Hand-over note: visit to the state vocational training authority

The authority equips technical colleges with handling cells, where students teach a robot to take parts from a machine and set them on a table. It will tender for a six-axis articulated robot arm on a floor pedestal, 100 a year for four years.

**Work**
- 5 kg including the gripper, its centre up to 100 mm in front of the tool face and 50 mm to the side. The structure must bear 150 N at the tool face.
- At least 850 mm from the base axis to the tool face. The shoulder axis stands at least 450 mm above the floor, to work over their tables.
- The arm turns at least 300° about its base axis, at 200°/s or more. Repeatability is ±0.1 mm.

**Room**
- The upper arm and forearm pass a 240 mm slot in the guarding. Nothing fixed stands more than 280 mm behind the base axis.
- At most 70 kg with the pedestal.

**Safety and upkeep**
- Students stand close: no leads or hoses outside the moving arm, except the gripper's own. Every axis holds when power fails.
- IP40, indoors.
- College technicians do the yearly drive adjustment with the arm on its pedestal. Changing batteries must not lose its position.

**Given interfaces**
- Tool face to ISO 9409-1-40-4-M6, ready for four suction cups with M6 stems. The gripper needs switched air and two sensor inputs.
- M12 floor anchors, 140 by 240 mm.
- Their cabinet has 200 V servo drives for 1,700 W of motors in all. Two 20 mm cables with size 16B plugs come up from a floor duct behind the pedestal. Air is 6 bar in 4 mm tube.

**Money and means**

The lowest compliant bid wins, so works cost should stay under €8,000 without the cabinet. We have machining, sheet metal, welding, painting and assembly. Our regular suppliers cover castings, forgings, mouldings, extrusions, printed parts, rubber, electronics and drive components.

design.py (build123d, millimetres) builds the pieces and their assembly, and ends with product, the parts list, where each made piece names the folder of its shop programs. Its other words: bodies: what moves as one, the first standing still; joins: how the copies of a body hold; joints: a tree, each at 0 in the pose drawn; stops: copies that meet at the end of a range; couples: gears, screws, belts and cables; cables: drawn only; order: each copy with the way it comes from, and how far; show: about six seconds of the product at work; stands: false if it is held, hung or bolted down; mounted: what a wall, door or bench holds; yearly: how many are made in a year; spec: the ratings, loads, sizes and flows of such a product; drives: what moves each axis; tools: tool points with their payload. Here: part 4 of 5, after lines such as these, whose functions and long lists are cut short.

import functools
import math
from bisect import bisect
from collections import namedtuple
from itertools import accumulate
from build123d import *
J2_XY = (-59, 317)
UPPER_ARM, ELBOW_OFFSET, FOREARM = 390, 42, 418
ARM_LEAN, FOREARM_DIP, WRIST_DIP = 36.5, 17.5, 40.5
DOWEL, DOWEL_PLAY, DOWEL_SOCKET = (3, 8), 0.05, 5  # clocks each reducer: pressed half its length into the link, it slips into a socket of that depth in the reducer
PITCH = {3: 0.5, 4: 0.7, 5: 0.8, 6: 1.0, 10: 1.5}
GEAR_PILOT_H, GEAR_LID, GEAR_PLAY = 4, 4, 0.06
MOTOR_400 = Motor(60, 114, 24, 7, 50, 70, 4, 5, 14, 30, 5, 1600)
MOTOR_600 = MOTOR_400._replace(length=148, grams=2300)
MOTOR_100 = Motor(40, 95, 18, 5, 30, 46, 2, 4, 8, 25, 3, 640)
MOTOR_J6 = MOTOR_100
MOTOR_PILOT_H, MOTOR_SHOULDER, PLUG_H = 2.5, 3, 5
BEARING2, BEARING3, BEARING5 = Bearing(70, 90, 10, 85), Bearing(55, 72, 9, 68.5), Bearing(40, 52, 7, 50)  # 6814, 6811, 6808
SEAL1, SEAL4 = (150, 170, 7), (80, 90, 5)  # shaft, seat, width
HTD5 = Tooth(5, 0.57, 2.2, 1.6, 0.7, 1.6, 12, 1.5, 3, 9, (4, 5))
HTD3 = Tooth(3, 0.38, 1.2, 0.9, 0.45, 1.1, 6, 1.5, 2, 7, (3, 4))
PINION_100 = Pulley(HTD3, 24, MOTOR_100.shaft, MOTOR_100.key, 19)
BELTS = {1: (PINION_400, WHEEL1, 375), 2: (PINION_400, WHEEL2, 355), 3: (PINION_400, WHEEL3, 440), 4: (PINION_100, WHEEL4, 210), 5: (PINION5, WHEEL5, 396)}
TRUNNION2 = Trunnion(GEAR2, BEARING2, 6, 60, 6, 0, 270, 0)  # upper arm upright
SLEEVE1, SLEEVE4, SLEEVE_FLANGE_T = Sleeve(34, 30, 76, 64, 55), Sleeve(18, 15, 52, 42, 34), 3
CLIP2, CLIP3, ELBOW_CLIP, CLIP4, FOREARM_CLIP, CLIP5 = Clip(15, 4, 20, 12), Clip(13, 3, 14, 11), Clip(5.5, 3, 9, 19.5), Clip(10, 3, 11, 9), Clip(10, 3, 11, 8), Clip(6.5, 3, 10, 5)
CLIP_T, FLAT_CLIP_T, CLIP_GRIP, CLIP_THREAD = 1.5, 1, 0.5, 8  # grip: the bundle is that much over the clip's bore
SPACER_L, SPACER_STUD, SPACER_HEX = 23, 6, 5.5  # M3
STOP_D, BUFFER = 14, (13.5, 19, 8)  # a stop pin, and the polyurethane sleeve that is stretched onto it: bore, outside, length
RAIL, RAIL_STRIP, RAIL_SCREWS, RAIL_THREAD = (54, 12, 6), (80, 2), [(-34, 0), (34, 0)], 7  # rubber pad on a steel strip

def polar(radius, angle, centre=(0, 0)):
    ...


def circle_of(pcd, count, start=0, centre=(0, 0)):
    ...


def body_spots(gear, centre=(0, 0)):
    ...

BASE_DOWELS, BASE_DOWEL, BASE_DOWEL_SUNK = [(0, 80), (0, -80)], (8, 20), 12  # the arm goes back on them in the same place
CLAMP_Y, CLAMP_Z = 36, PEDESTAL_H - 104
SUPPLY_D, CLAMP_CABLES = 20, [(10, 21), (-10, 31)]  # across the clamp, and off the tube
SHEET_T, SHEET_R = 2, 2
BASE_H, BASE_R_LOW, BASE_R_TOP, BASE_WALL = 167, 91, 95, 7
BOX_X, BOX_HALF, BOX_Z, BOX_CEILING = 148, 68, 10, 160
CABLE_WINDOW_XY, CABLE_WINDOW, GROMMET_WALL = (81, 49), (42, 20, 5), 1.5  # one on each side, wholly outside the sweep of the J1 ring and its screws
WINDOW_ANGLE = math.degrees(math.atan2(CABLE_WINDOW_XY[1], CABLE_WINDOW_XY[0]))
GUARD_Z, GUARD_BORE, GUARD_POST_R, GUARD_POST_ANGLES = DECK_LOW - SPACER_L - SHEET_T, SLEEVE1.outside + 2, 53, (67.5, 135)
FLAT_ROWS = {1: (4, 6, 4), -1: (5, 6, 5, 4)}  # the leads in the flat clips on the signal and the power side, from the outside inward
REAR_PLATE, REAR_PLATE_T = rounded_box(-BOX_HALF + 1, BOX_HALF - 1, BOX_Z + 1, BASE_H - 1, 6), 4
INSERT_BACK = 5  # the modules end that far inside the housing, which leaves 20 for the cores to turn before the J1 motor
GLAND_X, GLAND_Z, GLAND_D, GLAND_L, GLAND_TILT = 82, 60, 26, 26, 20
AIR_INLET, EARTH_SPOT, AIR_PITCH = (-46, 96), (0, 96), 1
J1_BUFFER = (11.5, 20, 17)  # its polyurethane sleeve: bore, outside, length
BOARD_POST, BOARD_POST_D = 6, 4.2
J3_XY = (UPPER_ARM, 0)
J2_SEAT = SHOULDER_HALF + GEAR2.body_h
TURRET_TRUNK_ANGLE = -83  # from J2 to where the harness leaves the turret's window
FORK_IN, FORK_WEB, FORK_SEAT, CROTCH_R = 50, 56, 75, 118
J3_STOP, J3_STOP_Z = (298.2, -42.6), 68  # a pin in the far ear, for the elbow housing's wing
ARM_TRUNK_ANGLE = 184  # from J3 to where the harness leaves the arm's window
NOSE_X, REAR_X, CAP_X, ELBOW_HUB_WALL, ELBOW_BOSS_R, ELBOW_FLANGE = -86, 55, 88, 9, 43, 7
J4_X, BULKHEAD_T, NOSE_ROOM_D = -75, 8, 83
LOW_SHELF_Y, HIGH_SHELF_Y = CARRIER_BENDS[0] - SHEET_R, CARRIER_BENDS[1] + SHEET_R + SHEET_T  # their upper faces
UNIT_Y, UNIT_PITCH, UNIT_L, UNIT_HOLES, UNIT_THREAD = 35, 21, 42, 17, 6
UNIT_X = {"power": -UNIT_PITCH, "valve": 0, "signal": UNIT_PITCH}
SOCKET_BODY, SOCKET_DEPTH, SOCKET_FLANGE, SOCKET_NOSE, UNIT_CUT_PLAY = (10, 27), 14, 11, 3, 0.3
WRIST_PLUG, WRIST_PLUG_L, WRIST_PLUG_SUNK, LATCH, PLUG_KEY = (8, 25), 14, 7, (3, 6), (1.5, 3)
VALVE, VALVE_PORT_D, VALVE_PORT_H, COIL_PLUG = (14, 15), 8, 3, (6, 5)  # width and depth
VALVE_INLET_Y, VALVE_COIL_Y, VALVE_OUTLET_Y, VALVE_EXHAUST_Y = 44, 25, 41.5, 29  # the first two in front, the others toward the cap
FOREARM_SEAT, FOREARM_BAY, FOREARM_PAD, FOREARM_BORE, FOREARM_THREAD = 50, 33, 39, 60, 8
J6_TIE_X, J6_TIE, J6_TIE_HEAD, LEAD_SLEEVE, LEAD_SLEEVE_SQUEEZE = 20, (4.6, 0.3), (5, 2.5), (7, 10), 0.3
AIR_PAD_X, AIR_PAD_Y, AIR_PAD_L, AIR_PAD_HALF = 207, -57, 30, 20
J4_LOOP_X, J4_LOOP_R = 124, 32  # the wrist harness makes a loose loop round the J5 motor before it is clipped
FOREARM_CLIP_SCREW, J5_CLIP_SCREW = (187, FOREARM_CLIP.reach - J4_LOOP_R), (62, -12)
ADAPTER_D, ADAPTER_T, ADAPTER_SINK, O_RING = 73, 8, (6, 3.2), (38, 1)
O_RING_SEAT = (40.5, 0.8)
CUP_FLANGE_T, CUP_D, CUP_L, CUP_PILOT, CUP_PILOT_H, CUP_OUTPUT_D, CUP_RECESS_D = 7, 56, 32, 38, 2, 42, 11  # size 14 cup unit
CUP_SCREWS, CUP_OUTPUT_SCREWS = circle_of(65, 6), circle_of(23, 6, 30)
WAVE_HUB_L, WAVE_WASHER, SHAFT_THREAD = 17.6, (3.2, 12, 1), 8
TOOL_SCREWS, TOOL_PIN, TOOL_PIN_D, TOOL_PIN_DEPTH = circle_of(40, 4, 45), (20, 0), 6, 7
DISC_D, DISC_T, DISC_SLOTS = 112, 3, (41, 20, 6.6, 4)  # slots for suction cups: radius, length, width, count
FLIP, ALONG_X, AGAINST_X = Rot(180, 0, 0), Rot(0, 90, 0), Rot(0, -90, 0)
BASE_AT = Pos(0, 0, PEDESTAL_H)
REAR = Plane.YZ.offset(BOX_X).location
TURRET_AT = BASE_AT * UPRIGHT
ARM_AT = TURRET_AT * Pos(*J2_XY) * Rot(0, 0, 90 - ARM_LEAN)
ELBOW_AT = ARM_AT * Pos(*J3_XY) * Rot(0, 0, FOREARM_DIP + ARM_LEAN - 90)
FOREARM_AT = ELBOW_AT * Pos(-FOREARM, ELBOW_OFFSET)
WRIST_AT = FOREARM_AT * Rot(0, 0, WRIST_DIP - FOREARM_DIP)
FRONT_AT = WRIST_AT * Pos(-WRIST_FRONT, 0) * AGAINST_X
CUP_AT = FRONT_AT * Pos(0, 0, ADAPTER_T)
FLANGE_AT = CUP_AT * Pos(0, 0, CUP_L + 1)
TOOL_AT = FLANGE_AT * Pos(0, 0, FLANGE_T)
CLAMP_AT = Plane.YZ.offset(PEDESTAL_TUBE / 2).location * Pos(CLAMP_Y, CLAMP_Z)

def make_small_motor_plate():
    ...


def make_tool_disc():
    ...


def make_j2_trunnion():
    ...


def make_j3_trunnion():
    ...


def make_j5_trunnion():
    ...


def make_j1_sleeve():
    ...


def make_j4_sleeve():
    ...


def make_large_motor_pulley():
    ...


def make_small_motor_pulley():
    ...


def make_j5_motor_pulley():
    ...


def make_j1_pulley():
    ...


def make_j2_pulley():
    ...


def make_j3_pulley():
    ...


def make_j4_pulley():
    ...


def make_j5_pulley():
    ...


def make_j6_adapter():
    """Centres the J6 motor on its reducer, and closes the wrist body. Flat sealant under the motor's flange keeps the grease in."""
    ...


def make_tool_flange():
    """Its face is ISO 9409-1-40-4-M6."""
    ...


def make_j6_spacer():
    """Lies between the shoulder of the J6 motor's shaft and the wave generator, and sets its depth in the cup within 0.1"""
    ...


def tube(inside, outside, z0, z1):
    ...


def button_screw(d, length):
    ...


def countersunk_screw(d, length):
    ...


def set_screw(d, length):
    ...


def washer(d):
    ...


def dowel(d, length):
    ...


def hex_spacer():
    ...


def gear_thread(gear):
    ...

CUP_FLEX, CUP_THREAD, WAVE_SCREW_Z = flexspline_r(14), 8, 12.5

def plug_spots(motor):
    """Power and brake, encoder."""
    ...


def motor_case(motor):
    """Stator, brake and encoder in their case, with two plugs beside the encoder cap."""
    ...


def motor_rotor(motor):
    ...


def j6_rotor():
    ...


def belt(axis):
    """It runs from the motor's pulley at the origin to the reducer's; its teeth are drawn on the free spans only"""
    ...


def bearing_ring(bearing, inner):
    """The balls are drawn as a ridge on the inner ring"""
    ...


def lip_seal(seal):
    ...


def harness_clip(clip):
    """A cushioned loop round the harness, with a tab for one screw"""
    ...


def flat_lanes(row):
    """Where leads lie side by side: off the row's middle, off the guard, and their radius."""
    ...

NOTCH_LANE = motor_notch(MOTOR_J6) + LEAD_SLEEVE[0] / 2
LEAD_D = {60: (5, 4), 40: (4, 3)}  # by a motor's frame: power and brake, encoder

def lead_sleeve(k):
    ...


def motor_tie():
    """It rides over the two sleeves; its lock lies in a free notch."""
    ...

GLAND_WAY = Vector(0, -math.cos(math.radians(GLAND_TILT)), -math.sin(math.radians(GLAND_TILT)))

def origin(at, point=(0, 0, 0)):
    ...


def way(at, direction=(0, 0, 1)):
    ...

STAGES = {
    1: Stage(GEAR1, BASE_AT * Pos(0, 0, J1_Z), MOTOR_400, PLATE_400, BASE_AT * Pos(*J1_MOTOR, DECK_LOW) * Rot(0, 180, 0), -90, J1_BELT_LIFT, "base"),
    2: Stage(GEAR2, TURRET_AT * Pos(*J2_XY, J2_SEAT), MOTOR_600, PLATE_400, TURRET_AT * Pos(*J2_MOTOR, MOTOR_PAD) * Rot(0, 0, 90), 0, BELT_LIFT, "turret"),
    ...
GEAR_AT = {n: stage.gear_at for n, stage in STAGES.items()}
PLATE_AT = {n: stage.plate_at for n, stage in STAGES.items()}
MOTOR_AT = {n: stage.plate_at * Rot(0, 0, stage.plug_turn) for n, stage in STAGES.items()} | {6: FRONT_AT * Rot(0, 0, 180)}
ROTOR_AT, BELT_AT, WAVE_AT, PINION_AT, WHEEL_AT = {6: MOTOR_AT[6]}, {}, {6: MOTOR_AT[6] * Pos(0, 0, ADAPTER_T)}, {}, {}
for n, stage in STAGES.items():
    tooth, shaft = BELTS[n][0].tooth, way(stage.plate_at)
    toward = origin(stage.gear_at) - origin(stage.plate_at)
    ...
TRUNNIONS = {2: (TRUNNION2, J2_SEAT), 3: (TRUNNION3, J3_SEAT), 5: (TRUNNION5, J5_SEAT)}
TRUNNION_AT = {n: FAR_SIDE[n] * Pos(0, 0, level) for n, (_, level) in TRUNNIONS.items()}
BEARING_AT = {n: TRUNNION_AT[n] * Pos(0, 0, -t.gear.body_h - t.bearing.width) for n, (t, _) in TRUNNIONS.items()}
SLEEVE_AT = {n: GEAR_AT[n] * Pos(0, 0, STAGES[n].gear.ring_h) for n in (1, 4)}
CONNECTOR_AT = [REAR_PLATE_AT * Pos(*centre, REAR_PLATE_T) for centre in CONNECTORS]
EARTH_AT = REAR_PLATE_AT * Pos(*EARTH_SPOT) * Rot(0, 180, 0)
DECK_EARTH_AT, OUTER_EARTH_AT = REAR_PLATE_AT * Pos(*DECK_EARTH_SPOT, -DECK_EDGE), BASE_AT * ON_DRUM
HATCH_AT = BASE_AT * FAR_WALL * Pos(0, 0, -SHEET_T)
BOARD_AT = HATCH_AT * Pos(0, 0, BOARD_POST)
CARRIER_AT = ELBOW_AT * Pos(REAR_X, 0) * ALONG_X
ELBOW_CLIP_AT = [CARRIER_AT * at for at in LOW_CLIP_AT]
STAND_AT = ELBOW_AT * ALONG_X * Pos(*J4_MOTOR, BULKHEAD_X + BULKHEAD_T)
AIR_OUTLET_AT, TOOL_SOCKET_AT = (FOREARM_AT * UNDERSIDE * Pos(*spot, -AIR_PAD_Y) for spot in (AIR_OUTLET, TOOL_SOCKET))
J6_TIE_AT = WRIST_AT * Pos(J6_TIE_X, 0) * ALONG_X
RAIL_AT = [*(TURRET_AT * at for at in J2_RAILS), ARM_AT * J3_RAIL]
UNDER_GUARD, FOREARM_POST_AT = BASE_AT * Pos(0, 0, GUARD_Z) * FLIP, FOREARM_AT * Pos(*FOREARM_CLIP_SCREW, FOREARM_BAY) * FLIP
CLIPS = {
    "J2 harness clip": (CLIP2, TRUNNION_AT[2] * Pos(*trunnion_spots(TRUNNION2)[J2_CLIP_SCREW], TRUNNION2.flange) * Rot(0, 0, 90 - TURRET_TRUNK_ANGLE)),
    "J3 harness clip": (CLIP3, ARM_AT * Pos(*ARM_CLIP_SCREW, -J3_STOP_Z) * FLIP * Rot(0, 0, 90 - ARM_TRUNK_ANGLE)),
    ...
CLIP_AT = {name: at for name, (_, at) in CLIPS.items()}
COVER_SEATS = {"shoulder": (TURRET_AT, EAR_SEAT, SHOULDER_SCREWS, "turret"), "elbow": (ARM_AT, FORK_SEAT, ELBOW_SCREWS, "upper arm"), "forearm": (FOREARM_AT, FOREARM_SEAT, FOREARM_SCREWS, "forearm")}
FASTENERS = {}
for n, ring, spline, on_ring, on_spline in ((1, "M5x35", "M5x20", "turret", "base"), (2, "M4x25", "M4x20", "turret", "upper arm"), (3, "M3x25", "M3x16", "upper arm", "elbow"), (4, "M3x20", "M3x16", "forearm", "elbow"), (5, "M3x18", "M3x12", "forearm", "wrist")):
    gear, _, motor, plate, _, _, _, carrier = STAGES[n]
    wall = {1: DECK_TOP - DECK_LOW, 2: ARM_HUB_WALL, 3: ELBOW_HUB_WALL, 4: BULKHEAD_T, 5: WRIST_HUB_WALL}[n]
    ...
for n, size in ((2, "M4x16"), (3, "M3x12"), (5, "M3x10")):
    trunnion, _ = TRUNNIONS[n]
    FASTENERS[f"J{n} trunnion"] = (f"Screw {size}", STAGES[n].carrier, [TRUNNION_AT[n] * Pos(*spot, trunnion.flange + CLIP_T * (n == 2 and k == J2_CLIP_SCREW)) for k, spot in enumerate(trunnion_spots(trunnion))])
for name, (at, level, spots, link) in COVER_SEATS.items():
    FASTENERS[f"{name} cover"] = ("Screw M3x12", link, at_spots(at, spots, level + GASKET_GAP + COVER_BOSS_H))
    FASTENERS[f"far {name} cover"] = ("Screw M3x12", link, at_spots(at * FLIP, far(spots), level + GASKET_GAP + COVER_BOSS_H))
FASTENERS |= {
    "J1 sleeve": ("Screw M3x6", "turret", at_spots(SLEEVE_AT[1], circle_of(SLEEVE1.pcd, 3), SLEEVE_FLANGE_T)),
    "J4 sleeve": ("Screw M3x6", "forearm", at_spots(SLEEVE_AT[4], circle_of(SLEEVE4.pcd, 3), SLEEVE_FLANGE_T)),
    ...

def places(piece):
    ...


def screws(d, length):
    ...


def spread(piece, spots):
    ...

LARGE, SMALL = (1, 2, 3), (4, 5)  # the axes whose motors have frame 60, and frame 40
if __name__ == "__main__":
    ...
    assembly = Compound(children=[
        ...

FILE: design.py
        *spread(make_large_motor_pulley(), [PINION_AT[n] for n in LARGE]),  # Large motor pulley
        *spread(motor_case(MOTOR_100), [MOTOR_AT[n] for n in SMALL]),  # Small motor stator
        *spread(motor_rotor(MOTOR_100), [ROTOR_AT[n] for n in SMALL]),  # Small motor rotor
        *spread(make_small_motor_plate(), [PLATE_AT[n] for n in SMALL]),  # Small motor plate
        PINION_AT[4] * make_small_motor_pulley(),  # Small motor pulley-1
        PINION_AT[5] * make_j5_motor_pulley(),  # J5 motor pulley-1
        MOTOR_AT[6] * motor_case(MOTOR_J6),  # J6 motor stator-1
        ROTOR_AT[6] * j6_rotor(),  # J6 motor rotor-1
        ROTOR_AT[6] * Pos(0, 0, MOTOR_SHOULDER) * make_j6_spacer(),  # J6 spacer-1
        WAVE_AT[6] * Pos(0, 0, WAVE_HUB_L) * tube(*WAVE_WASHER[:2], 0, WAVE_WASHER[2]),  # J6 end washer-1
        WHEEL_AT[1] * make_j1_pulley(),  # J1 pulley-1
        WHEEL_AT[2] * make_j2_pulley(),  # J2 pulley-1
        WHEEL_AT[3] * make_j3_pulley(),  # J3 pulley-1
        WHEEL_AT[4] * make_j4_pulley(),  # J4 pulley-1
        WHEEL_AT[5] * make_j5_pulley(),  # J5 pulley-1
        BELT_AT[1] * belt(1),  # J1 belt-1
        BELT_AT[2] * belt(2),  # J2 belt-1
        BELT_AT[3] * belt(3),  # J3 belt-1
        BELT_AT[4] * belt(4),  # J4 belt-1
        BELT_AT[5] * belt(5),  # J5 belt-1
        SLEEVE_AT[1] * make_j1_sleeve(),  # J1 sleeve-1
        SLEEVE_AT[4] * make_j4_sleeve(),  # J4 sleeve-1
        BASE_AT * Pos(0, 0, BASE_H - SEAL1[2]) * lip_seal(SEAL1),  # J1 lip seal-1
        GEAR_AT[4] * Pos(0, 0, J4_X - NOSE_X - SEAL4[2]) * lip_seal(SEAL4),  # J4 lip seal-1
        TRUNNION_AT[2] * make_j2_trunnion(),  # J2 trunnion-1
        TRUNNION_AT[3] * make_j3_trunnion(),  # J3 trunnion-1
        TRUNNION_AT[5] * make_j5_trunnion(),  # J5 trunnion-1
        BEARING_AT[2] * bearing_ring(BEARING2, True),  # J2 bearing inner ring-1
        BEARING_AT[2] * bearing_ring(BEARING2, False),  # J2 bearing outer ring-1
        BEARING_AT[3] * bearing_ring(BEARING3, True),  # J3 bearing inner ring-1
        BEARING_AT[3] * bearing_ring(BEARING3, False),  # J3 bearing outer ring-1
        BEARING_AT[5] * bearing_ring(BEARING5, True),  # J5 bearing inner ring-1
        BEARING_AT[5] * bearing_ring(BEARING5, False),  # J5 bearing outer ring-1
        CLIP_AT["J2 harness clip"] * harness_clip(CLIP2),  # J2 harness clip-1
        CLIP_AT["J3 harness clip"] * harness_clip(CLIP3),  # J3 harness clip-1
        *spread(harness_clip(ELBOW_CLIP), ELBOW_CLIP_AT),  # Elbow harness clip
        CLIP_AT["J4 harness clip"] * harness_clip(CLIP4),  # J4 harness clip-1
        CLIP_AT["Forearm harness clip"] * harness_clip(FOREARM_CLIP),  # Forearm harness clip-1
        CLIP_AT["J5 harness clip"] * harness_clip(CLIP5),  # J5 harness clip-1
        J6_TIE_AT * Pos(NOTCH_LANE, -NOTCH_LANE) * lead_sleeve(0),  # J6 power lead sleeve-1
        J6_TIE_AT * Pos(NOTCH_LANE, NOTCH_LANE) * lead_sleeve(1),  # J6 encoder lead sleeve-1
        J6_TIE_AT * motor_tie(),  # J6 cable tie-1
        FRONT_AT * make_j6_adapter(),  # J6 adapter-1
        CUP_AT * Pos(0, 0, -O_RING_SEAT[1] / 2) * Solid.make_torus(sum(O_RING) / 2, O_RING[1] / 2),  # J6 O-ring-1
        FLANGE_AT * make_tool_flange(),  # Tool flange-1
        TOOL_AT * Pos(*TOOL_PIN, -TOOL_PIN_DEPTH) * dowel(TOOL_PIN_D, TOOL_PIN_DEPTH + DISC_T),  # Tool pin-1
        TOOL_AT * make_tool_disc(),  # Tool disc-1
        *screws(3, 4),  # Screw M3x4
        *screws(3, 6),  # Screw M3x6
        *screws(3, 8),  # Screw M3x8
        *screws(3, 10),  # Screw M3x10
        *screws(3, 12),  # Screw M3x12
        *screws(3, 16),  # Screw M3x16
        *screws(3, 18),  # Screw M3x18
        *screws(3, 20),  # Screw M3x20
        *screws(3, 25),  # Screw M3x25
        *screws(4, 6),  # Screw M4x6
        *screws(4, 8),  # Screw M4x8
        *screws(4, 10),  # Screw M4x10
        *screws(4, 12),  # Screw M4x12
        *screws(4, 16),  # Screw M4x16
        *screws(4, 20),  # Screw M4x20
        *screws(4, 25),  # Screw M4x25
        *screws(5, 8),  # Screw M5x8
        *screws(5, 12),  # Screw M5x12
        *screws(5, 20),  # Screw M5x20
        *screws(5, 35),  # Screw M5x35
        *screws(10, 35),  # Screw M10x35
        *spread(countersunk_screw(6, 16), places("Countersunk screw M6x16")),  # Countersunk screw M6x16
        *spread(button_screw(3, 8), places("Button screw M3x8")),  # Button screw M3x8
        *spread(button_screw(4, 8), places("Button screw M4x8")),  # Button screw M4x8
        *spread(button_screw(6, 10), places("Button screw M6x10")),  # Button screw M6x10
        *spread(set_screw(*HTD3.set_screw), places("Set screw M3x4")),  # Set screw M3x4
        *spread(set_screw(*HTD5.set_screw), places("Set screw M4x5")),  # Set screw M4x5
        *spread(washer(3), places("Washer M3")),  # Washer M3
        *spread(washer(4), places("Washer M4")),  # Washer M4
        *spread(washer(10), places("Washer M10")),  # Washer M10
        *spread(dowel(*DOWEL), places("Dowel 3x8")),  # Dowel 3x8
        *spread(dowel(*BASE_DOWEL), places("Dowel 8x20")),  # Dowel 8x20
        *spread(hex_spacer(), places("Hex spacer")),  # Hex spacer
        *spread(tube(3, BOARD_POST_D, 0, BOARD_POST), places("Standoff")),  # Standoff
    ])


# ================================================================ the product
def fitted(group):
    """The names of the copies in one set of fasteners."""
    piece, before = FASTENERS[group][0], list(FASTENERS)[: list(FASTENERS).index(group)]
    first = sum(len(FASTENERS[other][2]) for other in before if FASTENERS[other][0] == piece) + 1
    return [f"{piece}-{first + k}" for k in range(len(FASTENERS[group][2]))]


def of_motor(n, part):
    if (n, part) == (5, "pulley"):
        return "J5 motor pulley-1"
    if n in LARGE and part in ("stator", "rotor"):
        return {1: f"Large motor {part}-1", 2: f"J2 motor {part}-1", 3: f"Large motor {part}-2"}[n]
    return f"Large motor {part}-{n}" if n in LARGE else f"Small motor {part}-{n - len(LARGE)}" if n in SMALL else f"J6 motor {part}-1"


def reducer(n):
    return [f"J{n} {part}-1" for part in ("flexspline", "circular spline", "wave generator")]


def rounded_list(vector):
    return [round(v, 5) for v in vector]


def made(name, material, finish, **more):
    return {name: {"folder": name.lower().replace(" ", "_"), "material": material, "finish": finish, **more}}


def threads(spots, d, z0, z1, male=False, pitch=None):
    return [{"male": male, "d": d, "pitch": pitch or PITCH[d], "from": [x, y, z0], "to": [x, y, z1]} for x, y in spots]


WHITE, BLACK, GREY = "#f0f0f0 paint", "#1b1b1d paint", "#dedee4 paint"
RATIO = {1: 80, 2: 120, 3: 80, 4: 50, 5: 80, 6: 50}

pieces = {}
for names, material, finish in (
    (["Pedestal foot", "Pedestal tube", "Pedestal top"], "mild steel S235", GREY),
    (["Base"], "ductile iron", BLACK),  # EN-GJS-500-7: it takes the blow on the J1 stop
    (["Turret", "Upper arm", "Elbow housing", "Forearm", "Wrist body"], "aluminium A356", WHITE),  # heat treated to T6 by the foundry; that has no step of its own
    (["Shoulder cover", "Far shoulder cover", "Elbow cover", "Far elbow cover", "Forearm cover"], "PA12", BLACK),
    (["Elbow cap"], "PA12", WHITE),
    (["Shoulder gasket", "Elbow gasket", "Forearm gasket"], "foam", "black rubber"),
    (["Cap gasket"], "foam", "white rubber"),
    (["Clamp insert"], "rubber EPDM", "black rubber"),
    (["Connector plate", "Floor plate", "Belt hatch", "Battery hatch"], "mild steel S235", BLACK),
    (["Cable clamp", "Harness guard", "Valve carrier", "Large motor plate", "Small motor plate"], "mild steel S235", "zinc steel"),
    (["J2 trunnion", "J3 trunnion", "J5 trunnion", "J6 adapter", "J4 motor stand", "Axis plug"], "aluminium 6061-T6", "aluminium"),
    (["Large motor pulley", "Small motor pulley", "J5 motor pulley", "J1 pulley", "J2 pulley", "J3 pulley", "J4 pulley", "J5 pulley"], "aluminium 7075-T6", "aluminium"),
    (["Tool disc"], "aluminium 5052-H32", "aluminium"),
    (["Tool flange", "J6 spacer"], "steel C45", "blackened steel"),
    (["Stop block"], "alloy steel 42CrMo4", "blackened steel"),
    (["J1 sleeve", "J4 sleeve"], "acetal (POM)", "white plastic"),
    (["Battery board"], "FR4", "green plastic"),
):
    for name in names:
        pieces |= made(name, material, finish)
for n, stage in STAGES.items():
    gear, tooth = stage.gear, BELTS[n][0].tooth
    unit = {"bought": f"strain wave reducer, hat type, size {gear.size}, ratio {RATIO[n]}, {'hollow' if gear.bore else 'solid'} input shaft, with crossed roller bearing and seals", "material": "steel", "finish": "steel"}
    sleeve = threads(circle_of({1: SLEEVE1, 4: SLEEVE4}[n].pcd, 3), 3, gear.ring_h, gear.ring_h - GEAR_LID + 0.4) if gear.bore else []
    pieces |= {
        f"J{n} flexspline": unit | {"grams": round(0.38 * gear.grams), "threads": sleeve},
        f"J{n} circular spline": unit | {"grams": round((0.44 if gear.bore else 0.5) * gear.grams), "threads": threads(body_spots(gear), gear.screw, -gear.body_h, gear_thread(gear) - gear.body_h)},
        f"J{n} wave generator": unit | {"grams": round((0.18 if gear.bore else 0.12) * gear.grams)},
        f"J{n} belt": {"bought": f"toothed belt HTD {BELTS[n][2]}-{tooth.pitch}M-{tooth.width}", "material": "rubber", "finish": "black rubber"},
    }
for name, motor, rating in (
    ("Large motor", MOTOR_400, "400 W 200 V, 1.27 N m, 2.8 A, 6000 rpm, with 24 V brake"),
    ("J2 motor", MOTOR_600, "600 W 200 V, 1.91 N m, 4.2 A, 6000 rpm, with 24 V brake of 1.9 N m"),
    ("Small motor", MOTOR_100, "100 W 200 V, 0.32 N m, 1.1 A, 6000 rpm, with 24 V brake"),
    ("J6 motor", MOTOR_J6, "100 W 200 V, 0.32 N m, 1.1 A, 6000 rpm, with 24 V brake, shaft seal and tapped shaft end"),
):
    unit = {"bought": f"AC servo motor, frame {motor.frame}, {rating}, 17-bit absolute encoder", "material": "steel"}
    pieces |= {f"{name} stator": unit | {"grams": round(0.8 * motor.grams), "finish": "#2a2c30 paint"}, f"{name} rotor": unit | {"grams": round(0.2 * motor.grams), "finish": "steel"}}
pieces["J6 motor rotor"]["threads"] = threads([(0, 0)], 3, MOTOR_J6.reach, MOTOR_J6.reach - SHAFT_THREAD)

for n, number, grams in ((2, 6814, 135), (3, 6811, 83), (5, 6808, 33)):
    trunnion, _ = TRUNNIONS[n]
    unit = {"bought": "sealed thin-section ball bearing {}-2RS {}x{}x{}".format(number, *trunnion.bearing[:3]), "material": "steel", "finish": "steel"}
    pieces |= {f"J{n} bearing inner ring": unit | {"grams": round(0.35 * grams)}, f"J{n} bearing outer ring": unit | {"grams": round(0.65 * grams)}}
for name, (clip, _) in CLIPS.items():
    pieces[name] = {"bought": f"cable clip, loop type, rubber lined, {clip.bore} mm", "material": "steel", "finish": "zinc steel"}
for name, side in (("Signal", 1), ("Power", -1)):
    pieces[f"{name} harness clip"] = {"bought": f"cable clip, flat band type, rubber lined, {sum(FLAT_ROWS[side])} mm", "material": "steel", "finish": "zinc steel"}
rail = {"bought": f"rubber-metal buffer rail {RAIL_STRIP[0]}x{RAIL[1]}x{RAIL[2]}"}
cup = {"bought": "strain wave reducer, cup type, size 14, ratio 50, with crossed roller bearing and seal", "material": "steel", "finish": "steel"}
unit_threads = threads([(0, -UNIT_HOLES), (0, UNIT_HOLES)], 3, 0, -UNIT_THREAD)
for name, rating, finish in (("power", "16 poles, pitch 3, 250 V 5 A", "black plastic"), ("signal", "24 poles, pitch 2, 50 V 2 A", "#e8e2c8 plastic")):
    unit = {"bought": f"two-row crimp connector, flanged socket and keyed plug with latch, {rating}", "material": "PA6", "finish": finish}
    pieces |= {f"Wrist {name} socket": unit | {"grams": 8, "threads": unit_threads}, f"Wrist {name} plug": unit | {"grams": 5}}
standard = {"Screw": "ISO4762", "Button screw": "ISO7380", "Countersunk screw": "ISO10642", "Set screw": "ISO4026", "Washer": "ISO7089", "Dowel": "ISO2338"}
for name, _, _ in FASTENERS.values():
    kind, _, size = name.rpartition(" ")
    if kind in standard:
        pieces[name] = {"bought": f"{standard[kind]} {size}", "finish": "steel" if kind in ("Washer", "Dowel") or size in ("M3x10", "M3x12", "M10x35") else "blackened steel"}
pieces |= {
    "J6 flexspline": cup | {"grams": 150, "threads": threads(CUP_OUTPUT_SCREWS, 4, CUP_L + 1, CUP_L + 1 - CUP_THREAD)},
    "J6 circular spline": cup | {"grams": 320},
    "J6 wave generator": cup | {"grams": 50, "threads": [{"male": False, "d": 3, "pitch": PITCH[3], "from": [PINION_100.hub / 2, 0, WAVE_SCREW_Z], "to": [5.4, 0, WAVE_SCREW_Z]}]},
    "J6 end washer": {"bought": "large washer {}x{}x{}".format(*WAVE_WASHER), "material": "steel", "finish": "steel"},
    "J6 O-ring": {"bought": "ORING {}x{}".format(*O_RING), "material": "rubber NBR"},
    "J1 lip seal": {"bought": "lip seal {}x{}x{}".format(*SEAL1), "material": "rubber NBR", "finish": "black rubber"},
    "J4 lip seal": {"bought": "lip seal {}x{}x{}".format(*SEAL4), "material": "rubber NBR", "finish": "black rubber"},
    "Deck grommet": {"bought": "edge grommet, slit, for an opening of {}x{}".format(*CABLE_WINDOW), "material": "rubber EPDM", "finish": "black rubber"},
    "Tool pin": {"bought": f"ISO2338 {TOOL_PIN_D}x{TOOL_PIN_DEPTH + DISC_T}"},
    "J3 stop pin": {"bought": f"ISO2338 {STOP_D}x{J3_STOP_Z - FORK_IN + BUFFER[2]}"},
    "Stop buffer": {"bought": "polyurethane buffer sleeve, 90 Shore A, {}x{}x{}".format(*BUFFER), "material": "TPU", "finish": "black rubber"},
    "J1 stop buffer": {"bought": "polyurethane buffer sleeve, 95 Shore A, {}x{}x{}".format(*J1_BUFFER), "material": "TPU", "finish": "black rubber"},
    "Buffer strip": rail | {"material": "steel", "finish": "zinc steel"},
    "Buffer pad": rail | {"material": "rubber NR", "finish": "black rubber"},
    "J6 cable tie": {"bought": f"cable tie {J6_TIE[0]}x200, stainless steel, coated, with ball lock", "material": "stainless steel 304", "finish": "black plastic"},
    **{f"J6 {name} lead sleeve": {"bought": "slit rubber grommet sleeve {}x{}x{}".format(d - CLIP_GRIP, *LEAD_SLEEVE), "material": "rubber NBR", "finish": "black rubber"} for name, d in zip(("power", "encoder"), LEAD_D[MOTOR_J6.frame])},
    "Tool socket": {"bought": "panel socket M8x1, 4 poles, 30 V 3 A", "material": "brass", "finish": "nickel", "threads": threads([(0, 0)], 8, 0, -12, True, AIR_PITCH)},
    "Silencer": {"bought": "sintered exhaust silencer M5", "material": "brass", "finish": "brass", "threads": threads([(0, 0)], 5, 0, -4, True)},
    "Standoff": {"bought": f"STANDOFF M3x{BOARD_POST}"},
    "Hex spacer": {"bought": f"hexagon spacer M3x{SPACER_L}, male and female", "material": "steel", "finish": "zinc steel", "threads": threads([(0, 0)], 3, 0, -SPACER_STUD, True) + threads([(0, 0)], 3, SPACER_L, SPACER_L - 8)},
    "Connector socket": {"bought": "heavy-duty connector, bulkhead housing 16B with coding pins and four 12-pin crimp modules, 250 V 10 A", "material": "aluminium", "finish": "#a3a59c paint", "grams": 190},
    "Connector hood": {"bought": "heavy-duty connector plug, side-entry hood 16B with coding pins, four 12-pin modules and elbow gland M25", "material": "aluminium", "finish": "#a3a59c paint", "grams": 310},
    "Connector lever": {"bought": "locking lever clip for 16B housings", "material": "steel", "finish": "zinc steel", "grams": 22},
    "Air fitting": {"bought": "push-in bulkhead fitting M10x1 for 4 mm tube", "material": "brass", "finish": "nickel", "threads": threads([(0, 0)], 10, 0, -13, True, AIR_PITCH)},
    "Bulkhead nut": {"bought": "thin nut M10x1", "material": "brass", "finish": "nickel", "threads": threads([(0, 0)], 10, 0, 4, pitch=AIR_PITCH)},
    "Earth lock washer": {"bought": "serrated lock washer DIN 6798 A4.3", "material": "steel", "finish": "zinc steel"},
    "Earth lug": {"bought": "ring lug M4 for 1.5 mm2", "material": "copper", "finish": "tin"},
    "Solenoid valve": {"bought": "3/2 solenoid valve 24 V 0.4 W, 4 mm push-in ports, exhaust M5", "material": "aluminium", "finish": "#c9c5b8 plastic", "grams": 45, "threads": unit_threads + threads([(0, VALVE_EXHAUST_Y - UNIT_Y)], 5, 0, -UNIT_THREAD)},
}


def drive_parts(n):
    """What a belt stage leaves on the link that carries it."""
    return [of_motor(n, "stator"), of_motor(n, "plate"), f"J{n} belt-1"]


def far_ear(n):
    return [f"J{n} flexspline-1", f"J{n} trunnion-1", f"J{n} bearing inner ring-1", f"J{n} harness clip-1"]


def buffer_rail(k):
    return [f"Buffer strip-{k}", f"Buffer pad-{k}"]


def bearing(n):
    return [f"J{n} bearing inner ring-1", f"J{n} bearing outer ring-1"]


def hub(n):
    return [f"J{n} circular spline-1", f"J{n} bearing outer ring-1"]


WRIST_SOCKETS, WRIST_PLUGS = ([f"Wrist {name} {part}-1" for name in ("power", "signal")] for part in ("socket", "plug"))
ELBOW_CLIPS = ["Elbow harness clip-1", "Elbow harness clip-2"]
LEAD_SLEEVES = ["J6 power lead sleeve-1", "J6 encoder lead sleeve-1"]
bodies = {
    "base": ["Base-1", "J1 circular spline-1", *drive_parts(1)],
    "turret": ["Turret-1", "J1 flexspline-1", "J1 sleeve-1", *far_ear(2), *drive_parts(2), "Shoulder cover-1", "Far shoulder cover-1", "Shoulder gasket-1", "Shoulder gasket-2", *buffer_rail(1), *buffer_rail(2)],
    "upper arm": ["Upper arm-1", *hub(2), *far_ear(3), *drive_parts(3), "Elbow cover-1", "Far elbow cover-1", "Elbow gasket-1", "Elbow gasket-2", "Axis plug-1", "Axis plug-2", *buffer_rail(3), "J3 stop pin-1", "Stop buffer-1"],
    "elbow": ["Elbow housing-1", *hub(3), "J4 circular spline-1", "J4 lip seal-1", *drive_parts(4), "J4 motor stand-1", "Valve carrier-1", "Solenoid valve-1", "Silencer-1", *WRIST_SOCKETS, *WRIST_PLUGS, *ELBOW_CLIPS, "J4 harness clip-1", "Elbow cap-1", "Cap gasket-1"],
    "forearm": ["Forearm-1", "J4 flexspline-1", "J4 sleeve-1", *far_ear(5), *drive_parts(5), "Forearm cover-1", "Forearm cover-2", "Forearm gasket-1", "Forearm gasket-2", "Air fitting-2", "Tool socket-1", "Forearm harness clip-1"],
    "wrist": ["Wrist body-1", *hub(5), "J6 adapter-1", "J6 O-ring-1", "J6 motor stator-1", *LEAD_SLEEVES, "J6 cable tie-1", "J6 circular spline-1"],
    "flange": ["Tool flange-1", "J6 flexspline-1", "Tool pin-1", "Tool disc-1"],
    "J6 rotor": ["J6 motor rotor-1", "J6 spacer-1", "J6 wave generator-1", "J6 end washer-1"],
}
for n in STAGES:
    bodies |= {f"J{n} input": [f"J{n} wave generator-1", f"J{n} pulley-1"], f"J{n} rotor": [of_motor(n, "rotor"), of_motor(n, "pulley")]}
for group, (_, link, _) in FASTENERS.items():
    bodies[link] += fitted(group)


def hinge(name, on, moves, at, **more):
    return {"name": name, "type": "hinge", "on": on, "moves": moves, "at": rounded_list(origin(at)), "axis": rounded_list(way(at)), **more}


# Ranges count from the pose as drawn: J2 goes 98 forward and 80 back from upright, J3 opens the elbow from 28 to 203 degrees.
ELBOW_ANGLE, WRIST_BEND = 90 - ARM_LEAN - FOREARM_DIP, WRIST_DIP - FOREARM_DIP
joints = [
    hinge("J1", "base", "turret", GEAR_AT[1], range=[-166, 166]),
    hinge("J2", "turret", "upper arm", GEAR_AT[2], range=[ARM_LEAN - 80, ARM_LEAN + 98]),
    hinge("J3", "upper arm", "elbow", GEAR_AT[3], range=[ELBOW_ANGLE - 203, ELBOW_ANGLE - 28]),
    hinge("J4", "elbow", "forearm", GEAR_AT[4], range=[-180, 180]),
    hinge("J5", "forearm", "wrist", GEAR_AT[5], range=[-120 - WRIST_BEND, 120 - WRIST_BEND]),
    hinge("J6", "wrist", "flange", CUP_AT, range=[-360, 360]),
    hinge("J6 rotor", "wrist", "J6 rotor", CUP_AT),
]
# The hard stops lie so many degrees past the low and the high end of the controller's range.
# A blow at full speed on the J1 stop crushes its buffer and may dent the turret's lug: block and buffer are then renewed, and lug and base checked for cracks.
stops = [
    {"joint": joint["name"], "at": end + side * past, "between": pair}
    for joint, past, pairs in zip(joints, (1, 2.5, 2.5), (
        (["Turret-1", "J1 stop buffer-1"], ["Turret-1", "J1 stop buffer-1"]),
        (["Upper arm-1", "Buffer pad-1"], ["Upper arm-1", "Buffer pad-2"]),
        (["Elbow housing-1", "Stop buffer-1"], ["Forearm-1", "Buffer pad-3"]),
    ))
    for end, side, pair in zip(joint["range"], (-1, 1), pairs)
]
couples = [{"follows": "J6 rotor", "drive": "J6", "ratio": -RATIO[6], "between": ["J6 wave generator-1", "J6 flexspline-1"], "unit": True}]
for n, stage in STAGES.items():
    joints += [hinge(f"J{n} input", stage.carrier, f"J{n} input", GEAR_AT[n]), hinge(f"J{n} rotor", stage.carrier, f"J{n} rotor", Plane(origin(BELT_AT[n]), z_dir=way(GEAR_AT[n])).location)]
    # J1 and J4 give their output at the flexspline, the others at the circular spline.
    couples += [
        {"follows": f"J{n} input", "drive": f"J{n}", "ratio": -RATIO[n] if stage.gear.bore else RATIO[n] + 1, "between": [f"J{n} wave generator-1", f"J{n} {'flexspline' if stage.gear.bore else 'circular spline'}-1"], "unit": True},
        {"follows": f"J{n} rotor", "drive": f"J{n} input", "between": [of_motor(n, "pulley"), f"J{n} pulley-1"], "belt": f"J{n} belt-1"},
    ]
# Lasting torque: the motor's rated torque through belt and reducer at 80%, or the reducer's limit if that is less. Peak: the reducer's limit.
drives = [
    {"joint": f"J{n}", "by": [of_motor(n, "stator"), of_motor(n, "rotor")], "rated": rated, "peak": peak, "speed": speed, "brake": True}
    for n, rated, peak, speed in ((1, 135, 395, 237), (2, 140, 217, 267), (3, 61, 96, 370), (4, 21, 44, 337), (5, 14, 30, 600), (6, 9, 23, 588))
]


def put(names, at, direction=(0, 0, 1), travel=60):
    return {"put": names if isinstance(names, list) else [names], "from": rounded_list(way(at, direction)), "travel": travel}


def slip_in(name, at, *legs):
    """The legs of its way, from its place outward."""
    return {"put": [name], "path": [rounded_list(way(at, leg)) for leg in legs]}


def fasten(group, travel=60):
    return put(fitted(group), FASTENERS[group][2][0], travel=travel)


def group(name, *steps):
    return {"group": name, "steps": list(steps)}


def motor_group(n):
    return group(f"J{n} motor", {"put": [of_motor(n, "stator"), of_motor(n, "rotor")]}, put(of_motor(n, "plate"), PLATE_AT[n]), fasten(f"J{n} motor", 120), put(of_motor(n, "pulley"), PLATE_AT[n]), fasten(f"J{n} motor pulley"))


def hollow_reducer_group(n):
    return group(f"J{n} reducer", {"put": reducer(n)}, put(f"J{n} sleeve-1", GEAR_AT[n], travel=90), fasten(f"J{n} sleeve"), put(f"J{n} pulley-1", GEAR_AT[n], (0, 0, -1)), fasten(f"J{n} pulley"))


def trunnion_group(n):
    return group(f"J{n} trunnion", {"put": [f"J{n} trunnion-1"]}, put(bearing(n), TRUNNION_AT[n], (0, 0, -1)))


def fit_motor(n, travel=150):
    """The plate is slid to tension the belt, then screwed down. The belt is looped over one pulley's flange and pushed onto the other; "threaded" stands for that"""
    at = FASTENERS[f"J{n} plate"][2][0]
    # J4's belt lies deep in the elbow: it is hung on the reducer's pulley first, and the motor's pulley enters it by its open end.
    belted = [put("J4 belt-1", at, travel=travel), put("@J4 motor", at, travel=travel)] if n == 4 else [put(f"@J{n} motor", at, travel=travel), {"put": [f"J{n} belt-1"], "in_place": "threaded"}]
    return [*belted, fasten(f"J{n} plate washers", travel), fasten(f"J{n} plate", travel)]


def close_fork(n):
    """The dowel is pressed in through the near ear, onto an anvil that reaches the hub's wall through the far one. The reducer follows it, and is screwed to the inner link through the far ear."""
    return [
        fasten(f"J{n} dowel"), put(reducer(n), GEAR_AT[n]), fasten(f"J{n} ring"), fasten(f"J{n} spline", 150), put(f"J{n} pulley-1", GEAR_AT[n]), fasten(f"J{n} pulley"),
        put(f"@J{n} trunnion", TRUNNION_AT[n]), put(f"J{n} harness clip-1", TRUNNION_AT[n]), fasten(f"J{n} trunnion"), *fit_motor(n),
    ]


def close_cover(name, near, distant):
    at, gasket_name = COVER_SEATS[name][0], f"{name.capitalize()} gasket"
    return [put(f"{gasket_name}-1", at), put(near, at), fasten(f"{name} cover"), put(f"{gasket_name}-2", at * FLIP), put(distant, at * FLIP), fasten(f"far {name} cover")]


DOWN, BACK, FORWARD = (0, 0, -1), (1, 0, 0), (-1, 0, 0)
# The arm is built on a stand that leaves its floor open. The harness is a finished part: its plugs pass every bore, and it is drawn in by hand
# and clipped before the floor plate and the covers close. In the elbow, the sockets, the air tube and the valve's plug go onto the carrier while it
# is still outside, on their service loops; the wrist's two plugs and its clip follow from the cap's side. The harness has no step of its own
order = [
    {"put": ["Pedestal foot-1"]}, put("Pedestal tube-1", BASE_AT), put("Pedestal top-1", BASE_AT), fasten("base dowels"),
    *[motor_group(n) for n in STAGES], *[hollow_reducer_group(n) for n in SLEEVE_AT], *[trunnion_group(n) for n in TRUNNIONS],
    group("turret", {"put": ["Turret-1"]}, put("@J1 reducer", BASE_AT, DOWN), fasten("J1 ring"), put(buffer_rail(1), RAIL_AT[0]), fasten("J2 back rail"), put(buffer_rail(2), RAIL_AT[1]), fasten("J2 front rail")),
    group("upper arm", {"put": ["Upper arm-1"]}, put(buffer_rail(3), RAIL_AT[2]), fasten("J3 rail"), put("J3 stop pin-1", ARM_AT, DOWN), put("Stop buffer-1", ARM_AT, travel=20)),
    group("elbow", {"put": ["Elbow housing-1"]}, fasten("J4 dowel")), group("wrist", {"put": ["Wrist body-1"]}, fasten("J6 dowels")), group("flange", {"put": ["Tool flange-1"]}, fasten("flange dowel")),
    group("forearm", {"put": ["Forearm-1"]}, put("@J4 reducer", FOREARM_AT, BACK), fasten("J4 ring"), put(["Air fitting-2", "Tool socket-1"], AIR_OUTLET_AT), fasten("forearm post", 120), slip_in("Forearm harness clip-1", FOREARM_AT, (0, 10, 0), (0, 0, -90))),
    group(
        "valve", {"put": ["Valve carrier-1"]}, put(["Solenoid valve-1", *WRIST_SOCKETS], CARRIER_AT, DOWN), fasten("valve and sockets"), put("Silencer-1", CARRIER_AT),
        put(ELBOW_CLIPS, ELBOW_CLIP_AT[0]), fasten("elbow clips"),
    ),
    group(
        "J6 motor", {"put": ["J6 motor stator-1", "J6 motor rotor-1"]}, put("J6 adapter-1", FRONT_AT), fasten("J6 motor", 110),
        put("J6 spacer-1", FRONT_AT), put("J6 wave generator-1", FRONT_AT), put("J6 end washer-1", FRONT_AT), fasten("J6 shaft end"), fasten("J6 wave generator"),
        put(LEAD_SLEEVES, FRONT_AT, DOWN), {"put": ["J6 cable tie-1"], "in_place": "tied"},
    ),
    group("rear", {"put": ["Connector plate-1"]}, put(["Connector socket-1", "Connector socket-2"], REAR), fasten("connectors"), put("Air fitting-1", REAR), put("Bulkhead nut-1", REAR, DOWN), put("Earth lock washer-1", EARTH_AT), put("Earth lug-1", EARTH_AT), fasten("earth")),
    group(
        "arm", {"put": ["Base-1"]}, fasten("J1 dowel", 130), put(["Deck grommet-1", "Deck grommet-2"], BASE_AT, travel=20), put("J1 lip seal-1", BASE_AT), put("Stop block-1", BASE_AT), fasten("stop"),
        put("@turret", BASE_AT, travel=160), fasten("J1 spline", 80), *fit_motor(1, 170),
        fasten("guard posts"), put("Harness guard-1", UNDER_GUARD), put(["Signal harness clip-1", "Power harness clip-1"], UNDER_GUARD), fasten("guard"), put("J1 stop buffer-1", BASE_AT),
        put("@upper arm", ARM_AT, BACK, 150), *close_fork(2),
        put("@elbow", ARM_AT, BACK, 200), *close_fork(3), fasten("J3 clip"),
        put("J4 lip seal-1", ELBOW_AT, FORWARD), put("@forearm", ELBOW_AT, FORWARD), fasten("J4 spline", 140), put("J4 motor stand-1", STAND_AT, travel=140), fasten("J4 stand", 140), *fit_motor(4),
        put("@valve", CARRIER_AT), fasten("carrier"), put(WRIST_PLUGS, CARRIER_AT, travel=20), put("J4 harness clip-1", CLIP_AT["J4 harness clip"]), fasten("J4 clip"),
        put("@wrist", FOREARM_AT, FORWARD, 120), *close_fork(5), fasten("forearm clips", 90),
        put("@J6 motor", FRONT_AT, travel=110), fasten("J6 adapter"), put("J6 O-ring-1", FRONT_AT), put(["J6 circular spline-1", "J6 flexspline-1"], FRONT_AT), fasten("J6 reducer"), put("@flange", FRONT_AT), fasten("tool flange"),
        put("Earth lock washer-2", REAR), put("Earth lug-2", REAR), fasten("deck earth"), put("@rear", REAR, travel=70), fasten("connector plate"), put("Floor plate-1", BASE_AT, DOWN), fasten("floor plate"), put("Belt hatch-1", BASE_AT, DOWN), fasten("belt hatch"),
    ),
    put("@arm", BASE_AT), *[{"put": fitted(name)[k : k + 2], "path": [[0, 0, 45], [0, side * 120, 0]]} for name in ("base washers", "base") for k, side in ((0, 1), (2, -1))],
    group("tool", {"put": ["Tool disc-1"]}, put("Tool pin-1", FRONT_AT, DOWN)), put("@tool", FRONT_AT), fasten("tool disc"),
    group("battery", {"put": ["Battery hatch-1"]}, put(fitted("board posts"), BOARD_AT, DOWN), put("Battery board-1", BOARD_AT), fasten("board")), put("@battery", HATCH_AT, DOWN), fasten("battery hatch"),
    *close_cover("shoulder", "Shoulder cover-1", "Far shoulder cover-1"), *close_cover("elbow", "Elbow cover-1", "Far elbow cover-1"), *close_cover("forearm", "Forearm cover-1", "Forearm cover-2"),
    put("Axis plug-1", ARM_AT), put("Axis plug-2", ARM_AT, DOWN), put("Cap gasket-1", CARRIER_AT), put("Elbow cap-1", CARRIER_AT), fasten("cap"),
    put(["Connector hood-1", "Connector hood-2"], REAR), put(["Connector lever-1", "Connector lever-3"], REAR, BACK, 15), put(["Connector lever-2", "Connector lever-4"], REAR, FORWARD, 15),
    put("Earth lock washer-3", OUTER_EARTH_AT), fasten("outer earth"), put("Clamp insert-1", CLAMP_AT), put("Cable clamp-1", CLAMP_AT), fasten("cable clamp"),
]

joins = [
    ["Pedestal tube-1", "Pedestal foot-1", "weld"], ["Pedestal top-1", "Pedestal tube-1", "weld"],  # MAG fillets all round
    ["J1 lip seal-1", "Base-1", "press"], ["J4 lip seal-1", "Elbow housing-1", "press"], ["Tool pin-1", "Tool disc-1", "press"],
    ["J3 stop pin-1", "Upper arm-1", "press"], ["J1 stop buffer-1", "Stop block-1", "press"], ["Stop buffer-1", "J3 stop pin-1", "press"],
    *[["J6 cable tie-1", name, "tie"] for name in ("J6 motor stator-1", *LEAD_SLEEVES)],
    ["Axis plug-1", "Elbow cover-1", "glue"], ["Axis plug-2", "Far elbow cover-1", "glue"], ["Deck grommet-1", "Base-1", "press"], ["Deck grommet-2", "Base-1", "press"],
    *[[f"J{n} bearing inner ring-1", f"J{n} trunnion-1", "press"] for n in TRUNNIONS],  # against a shoulder; the outer ring slides in its hub
    *[[*fitted(f"J{n} dowel"), link, "press"] for n, link in zip(STAGES, ("Base-1", "Upper arm-1", "Elbow housing-1", "Elbow housing-1", "Wrist body-1"))],  # no pressing force passes a reducer's bearing
    [*fitted("flange dowel"), "Tool flange-1", "press"], *[[name, "Pedestal top-1", "press"] for name in fitted("base dowels")],
    *[[name, "Wrist body-1", "press"] for name in fitted("J6 dowels")], *[[name, "Battery hatch-1", "press"] for name in fitted("board posts")],
    *[[f"Connector lever-{k + 1}", f"Connector {part}-{k // 2 + 1}", "clamp"] for k in range(4) for part in ("socket", "hood")],  # each lever comes with its housing and swings over centre on its pegs; it is drawn shut
]


def bent(body, at, radius, *points):
    """Corners of a cable's way, carried by one body."""
    return [(body, origin(at, point), radius) for point in points]


def beside(trunk, offset):
    """The corners of a cable that runs in a bundle, at an offset from its middle."""
    route = []
    for (_, before, _), (link, point, radius), (_, after, _) in zip(trunk, trunk[1:], trunk[2:]):
        a, b = (point - before).normalized(), (after - point).normalized()
        mitre, inward = (a + b).normalized(), (b - a * a.dot(b)).normalized()
        route.append((link, point + offset - a * (offset.dot(b) / (1 + a.dot(b))), radius - offset.dot(inward)))
        offset -= mitre * (2 * offset.dot(mitre))
    return route


def cable(d, finish, *parts):
    """Straight runs and arcs from the first corner to the last."""
    route = [corner for part in parts for corner in part]
    through = [(route[0][0], route[0][1], route[1][1] - route[0][1])]
    for (_, before, _), (link, point, radius), (_, after, _) in zip(route, route[1:], route[2:]):
        a, b = (point - before).normalized(), (after - point).normalized()
        turn, inward = math.acos(a.dot(b)), (b - a * a.dot(b)).normalized()
        start, steps = point - a * (radius * math.tan(turn / 2)), math.ceil(turn / 0.8)
        for t in (turn * k / steps for k in range(steps + 1)):
            spot = start + (a * math.sin(t) + inward * (1 - math.cos(t))) * radius
            through += [(link, spot, a * math.cos(t) + inward * math.sin(t))] * ((spot - through[-1][1]).length > d / 2)
    through = through[: -1 if (route[-1][1] - through[-1][1]).length < d / 2 else None] + [(route[-1][0], route[-1][1], route[-1][1] - route[-2][1])]
    return {"d": d, "finish": finish, "through": [[link, [round(v, 2) for v in point], rounded_list(heading.normalized())] for link, point, heading in through]}


def plug(n, k, lead=0, top=False, radius=None):
    """The end of a cable at a motor's power (0) or encoder (1) plug, after a straight lead."""
    motor, link = (STAGES[n].motor, STAGES[n].carrier) if n in STAGES else (MOTOR_J6, "wrist")
    x, y, z = plug_spots(motor)[k]
    x, z = (x, z) if top else (x + 0.11 * motor.frame, z + PLUG_H / 2)
    return bent(link, MOTOR_AT[n], radius or BEND * LEAD_D[motor.frame][k], *[(x + s * (not top), y, z - s * top) for s in ((lead, 0) if lead else (0,))])


# The controller stands in a cabinet of its own; its drives, its 24 V and 5 V supplies and its stop circuit are not part of the arm.
# 200 V three-phase from six drives, each with its overload trip, by the power cable and the upper connector (10 A a pin):
#   J1, J3: 2.8 A, 8.5 A peak, each by its own lead of 0.5 mm2; J2: 4.2 A, 12.6 A peak, by two pins a phase and its own lead of 0.75 mm2;
#   J4, J5, J6: 1.1 A, 3.3 A peak, 0.2 mm2, by the wrist power lead and its own plug in the elbow, 34 from the plug of the 5 V and 24 V signals.
# 24 V 3 A from the cabinet: in the motor leads, one relay output for each of the six brakes (0.3 A; they close without power);
#   in the wrist signal lead, one output for the valve (17 mA), and supply (0.5 A) and two inputs for the tool's sensors, by the socket under the forearm.
# 5 V 1 A from the drives, by the signal cable and the lower connector: six encoders (0.1 A each), each with a twisted pair for its data.
# 3.6 V from the battery board, through the lower connector's pins into the encoder leads: it keeps the turns counted while the 5 V is off.
# Earth: a wire each from the upper connector to the connector plate and to the base, on bare faces; a core of 0.75 mm2 in every motor lead, 1 mm2 to the wrist power socket;
#   each motor earths its link through a bare pad (0.04 ohm at the wrist). The stop buttons on cabinet and pendant cut the drives' contactor and the brakes' 24 V.
# A lead is a sleeve of loose, greased ETFE cores, which twist singly: 0.7 mm across for signals, 0.9 for 0.2 mm2, 1.3 for 0.5 mm2, 1.5 for 0.75 mm2.
#   With screen and sleeve, the wrist's 16 power and 24 signal cores make 6 mm each; six cores make 5 mm (J1 to J3), 4 mm (J4 to J6) or 3 mm (their encoders).
# Air, 6 bar: inlet on the connector plate, valve in the elbow
BEND, BUNDLE_R = 3.15, 23
SLEEVE_LANES = {1: [(-10, 8), (-3.5, 5), (3, 2.5)], -1: [(-11, -6.5), (-2, -5), (4, -2), (8, 1)]}  # where the leads of each flat clip turn up the J1 sleeve
POWER, SIGNAL, AIR, SHEATH, EARTH = "orange rubber", "grey rubber", "blue plastic", "black rubber", "green and yellow rubber"
INSERT_X, SOCKET_X, PLUG_X = BOX_X + REAR_PLATE_T + INSERT_BACK, REAR_X - SOCKET_DEPTH, REAR_X + SOCKET_NOSE - WRIST_PLUG_SUNK + WRIST_PLUG_L
INLET_X, OUTLET_X = REAR_X - VALVE[1] - VALVE_PORT_H, REAR_X + SHEET_T + VALVE_PORT_H
CLIP2_Z, CLIP3_Z, CLIP5_Z = -J2_SEAT - TRUNNION2.flange - CLIP2.rise, -J3_STOP_Z - CLIP3.rise, -FOREARM_SEAT - CLIP5.rise
ARM_WINDOW, ARM_BOW = polar(202, ARM_TRUNK_ANGLE, J3_XY), [polar(108, ARM_TRUNK_ANGLE, J3_XY), (362, -33)]
# J3 turns 87.5 degrees each way from where the harness is clipped untwisted, 280 a metre: the leads lie free for 310, and bow under the far cover and in the elbow.
UP_THE_ARM = [
    *bent("base", TURRET_AT, 0, (0, 60, 0)),
    *bent("turret", TURRET_AT, BUNDLE_R, (0, 120, 0), (-44, 165, -10), (-44, 208, -28), (*polar(104, TURRET_TRUNK_ANGLE, J2_XY), CLIP2_Z), (*J2_XY, CLIP2_Z)),
    *bent("upper arm", ARM_AT, BUNDLE_R, (0, 0, 0), (*ARM_WINDOW, 0), (*ARM_WINDOW, CLIP3_Z), *[(*corner, CLIP3_Z) for corner in ARM_BOW], (*J3_XY, CLIP3_Z)),
    *bent("elbow", ELBOW_AT, 0, (-4, 4, -38)),
]
# J4 turns 180 degrees each way, 345 a metre: the wrist harness lies free for 520, from the clip under the cap, through the sleeve and round the J5 motor, to the clip behind that.
HIGH_RUN, LOOP_Z = HIGH_SHELF_Y + CLIP4.rise, FOREARM_BAY - SPACER_L - FOREARM_CLIP.rise
THROUGH_J4 = [
    *bent("elbow", ELBOW_AT, 80, (CAP_X, HIGH_RUN, 0), (38, HIGH_RUN, 0), (-12, ELBOW_OFFSET, 0)),
    *bent("forearm", FOREARM_AT, 100, (285, 0, 0), (205, J4_LOOP_R, LOOP_Z)),
    *bent("forearm", FOREARM_AT, J4_LOOP_R - 0.5, *[(J4_LOOP_X - J4_LOOP_R, side * J4_LOOP_R, LOOP_Z) for side in (1, -1)], (AIR_PAD_X, -J4_LOOP_R, LOOP_Z)),
]


def lane(bore, d, angle):
    """A lead's place in a bundle that fills a bore."""
    return Vector(*polar((bore + CLIP_GRIP - d) / 2, angle))


def pins(side, z):
    """From a connector's modules round the corner of the J1 motor."""
    return [(INSERT_X, side * 20, z), (134, side * 40, z)]


def trunk_cable(finish, start, side, k, rise, *angles):
    """From the connector plate through a window in the deck and lane k of a flat clip, under the guard, up the J1 sleeve and along the arm.
    angles: its place round the bundle in the clips of the turret and the upper arm, and past that, as far as it goes."""
    d, (inward, drop, _), (x, y) = FLAT_ROWS[side][k], flat_lanes(FLAT_ROWS[side])[k], CABLE_WINDOW_XY
    x, low, (u, v) = x + inward / math.sin(math.radians(WINDOW_ANGLE)), GUARD_Z - drop, polar(inward, WINDOW_ANGLE - 90, polar(34, WINDOW_ANGLE))
    route = bent("base", BASE_AT, BEND * d, *start, (x, side * y, rise), (x, side * y, low), (u, side * v, low), (*SLEEVE_LANES[side][k], low))
    for bore, angle, stretch in zip((CLIP2.bore, CLIP3.bore, CLIP3.bore), angles, (slice(6), slice(6, 9), slice(9, 11))):
        route += beside(UP_THE_ARM, lane(bore, d, angle))[stretch]
    return route


def turn_off(route, corner, run, d):
    """A lead leaves the bundle that far past a corner, once it is through the clip."""
    (link, point, _), (_, after, _) = route[corner], route[corner + 1]
    return route[: corner + 1] + [(link, point + (after - point).normalized() * run, BEND * d)]


def to_motor(n, k, route, run, lead, *points):
    """Out of the trunk, past the clip of J2 or J3, into the top of that motor's plug."""
    d, (link, at, corner) = LEAD_D[60][k], {2: ("turret", TURRET_AT, -3), 3: ("upper arm", ARM_AT, -2)}[n]
    return cable(d, (POWER, SIGNAL)[k], turn_off(route, corner, run, d), bent(link, at, BEND * d, *points), plug(n, k, lead, top=True))


def to_elbow(d, finish, route, end, lead, *points):
    """By a service loop, on which the carrier is drawn out, straight into a socket or the valve."""
    return cable(d, finish, route, bent("elbow", ELBOW_AT, BEND * d, *points, (end[0] - lead, *end[1:]), end))


def tail(d, start, back, end):
    """From a wrist plug or the valve's outlet into the cap, and round at x = back, to run forward at end."""
    return bent("elbow", ELBOW_AT, BEND * d, start, (back, *start[1:]), (back, *end))


def through_j4(d, start, back, angle, run, *points):
    """Into the J4 clip, in the bundle to the forearm's clip, and out of the bundle that far past it."""
    u, v, _ = lane(CLIP4.bore, d, angle)
    past = (FOREARM_CLIP_SCREW[0] + run, -J4_LOOP_R - v, LOOP_Z + u)
    return tail(d, start, back, (HIGH_RUN + v, u)) + beside(THROUGH_J4, way(ELBOW_AT, (0, v, u))) + bent("forearm", FOREARM_AT, BEND * d, past, *points)

def to_j6(k, coil, lead, bore, notch, *points):
    """Through the J5 clip into a loose coil of that radius under the far cover, which winds and unwinds like a clock spring as J5 turns;
    then through the trunnion's bore, along a notch of the J6 motor, through its sleeve, and round into its plug."""
    d, turns = LEAD_D[40][k], [(coil / math.cos(math.radians(30)), 240 - 60 * i, CLIP5_Z + 0.85 * i) for i in range(7)]
    loop = bent("forearm", FOREARM_AT, BEND * d, (lead, -coil, CLIP5_Z)) + bent("forearm", FOREARM_AT, coil - 0.5, *[(*polar(r, angle), z) for r, angle, z in turns])
    sleeve = [(x, (2 * k - 1) * NOTCH_LANE, -NOTCH_LANE) for x in notch]
    return loop + bent("forearm", WRIST_AT, BEND * d, *bore[:2]) + bent("wrist", WRIST_AT, BEND * d, *bore[2:], *sleeve, *points) + plug(6, k, top=True)


def supply(k, *way):
    """From a hood's gland, straight through the clamp, into the floor duct."""
    gland = [("base", origin(CONNECTOR_AT[k], Vector(GLAND_X, 0, GLAND_Z) + GLAND_WAY * GLAND_L), 0)]
    across, off = CLAMP_CABLES[k]
    return cable(SUPPLY_D, SHEATH, gland, bent("base", BASE_AT, 65, *way), bent("base", CLAMP_AT, 65, (across, 38, off), (across, -CLAMP_Z, off)))


WAY_Z = {name: -x for name, x in UNIT_X.items()}  # across the elbow
LOW_RUN, TAIL_ROWS = LOW_SHELF_Y + ELBOW_CLIP.rise, {"power": (26, 33, 45), "signal": (26, 32, 39, 45)}
POWER_TAILS, SIGNAL_TAILS = ([(PLUG_X, y, WAY_Z[name]) for y in rows] for name, rows in TAIL_ROWS.items())
cables = [
    supply(0, (163, 82, -4)),
    supply(1, (192, 82, 4)),
    cable(5, POWER, bent("base", BASE_AT, 16, (INSERT_X, -22, 144), (144, -46, 139)), plug(1, 0, 17.5)),
    cable(4, SIGNAL, bent("base", BASE_AT, 13, *pins(-1, 64), (97, -57, 64)), plug(1, 1, 28)),
    to_motor(2, 0, trunk_cable(POWER, pins(-1, 117), -1, 2, 64, 314), 76, 28, (1, 286, -65)),
    to_motor(2, 1, trunk_cable(SIGNAL, pins(1, 62), 1, 2, 63, 39), 75, 15, (-8, 290, -81)),
    to_motor(3, 0, trunk_cable(POWER, pins(-1, 135), -1, 0, 64, 191, 198), 70, 42, (283, 7, -77), (263, 38, -80)),
    to_motor(3, 1, trunk_cable(SIGNAL, pins(1, 74), 1, 0, 74, 145, 144), 34, 21, (250, 26, -77)),
    to_elbow(6, POWER, trunk_cable(POWER, pins(-1, 126), -1, 1, 64, 254, 288, 329), (SOCKET_X, LOW_RUN, WAY_Z["power"]), 60, (-2, -1, -42)),
    to_elbow(6, SIGNAL, trunk_cable(SIGNAL, pins(1, 68), 1, 1, 68, 92, 72, 150), (SOCKET_X, LOW_RUN, WAY_Z["signal"]), 18, (-11, -10, -26), (-32, 58, -22)),
    to_elbow(4, AIR, trunk_cable(AIR, [(BOX_X - 9, *AIR_INLET), (124, *AIR_INLET)], -1, 3, 62, 0, 0, 51), (INLET_X, VALVE_INLET_Y, 0), 29, (3, 7, -36), (-6, 14, 8)),
    # From the two wrist plugs and the valve: J4, J5, J6, the tool's socket and the air outlet.
    *[cable(d, finish, bent("elbow", ELBOW_AT, BEND * d, start, (79, *start[1:])), plug(4, k, 19, top=True)) for k, d, finish, start in ((0, 4, POWER, POWER_TAILS[0]), (1, 3, SIGNAL, SIGNAL_TAILS[0]))],
    cable(4, POWER, through_j4(4, POWER_TAILS[1], 78, 346, 46, (233, -6, -20)), plug(5, 0, 30)),
    cable(3, SIGNAL, through_j4(3, SIGNAL_TAILS[1], 76, 213, 17, (204, 1, -22)), plug(5, 1, 20)),
    cable(4, POWER, through_j4(4, POWER_TAILS[2], 81, 60, 39, (221, -31, -29), (127, -25, -25)), to_j6(0, 23.5, 124, [(-31, 11, -49), (4, 15, -49), (-1, -10, -42)], (-3, 27), (50, -28, -22), (48, 6.4, -16))),
    cable(3, SIGNAL, through_j4(3, SIGNAL_TAILS[2], 78, 166, 11, (204, -27, -23), (125, -22, -19)), to_j6(1, 20, 122, [(-21, 9, -48), (-2, 10, -45)], (0, 50), (50, -6.4, -12))),
    cable(3, SIGNAL, through_j4(3, SIGNAL_TAILS[3], 82, 119, 9), bent("forearm", TOOL_SOCKET_AT, 9.5, (0, 0, -22), (0, 0, -12))),
    cable(4, AIR, through_j4(4, (OUTLET_X, VALVE_OUTLET_Y, 0), 80, 272, 41, (235, -2, 6)), bent("forearm", AIR_OUTLET_AT, 12.5, (0, 0, -58), (0, 0, -13))),
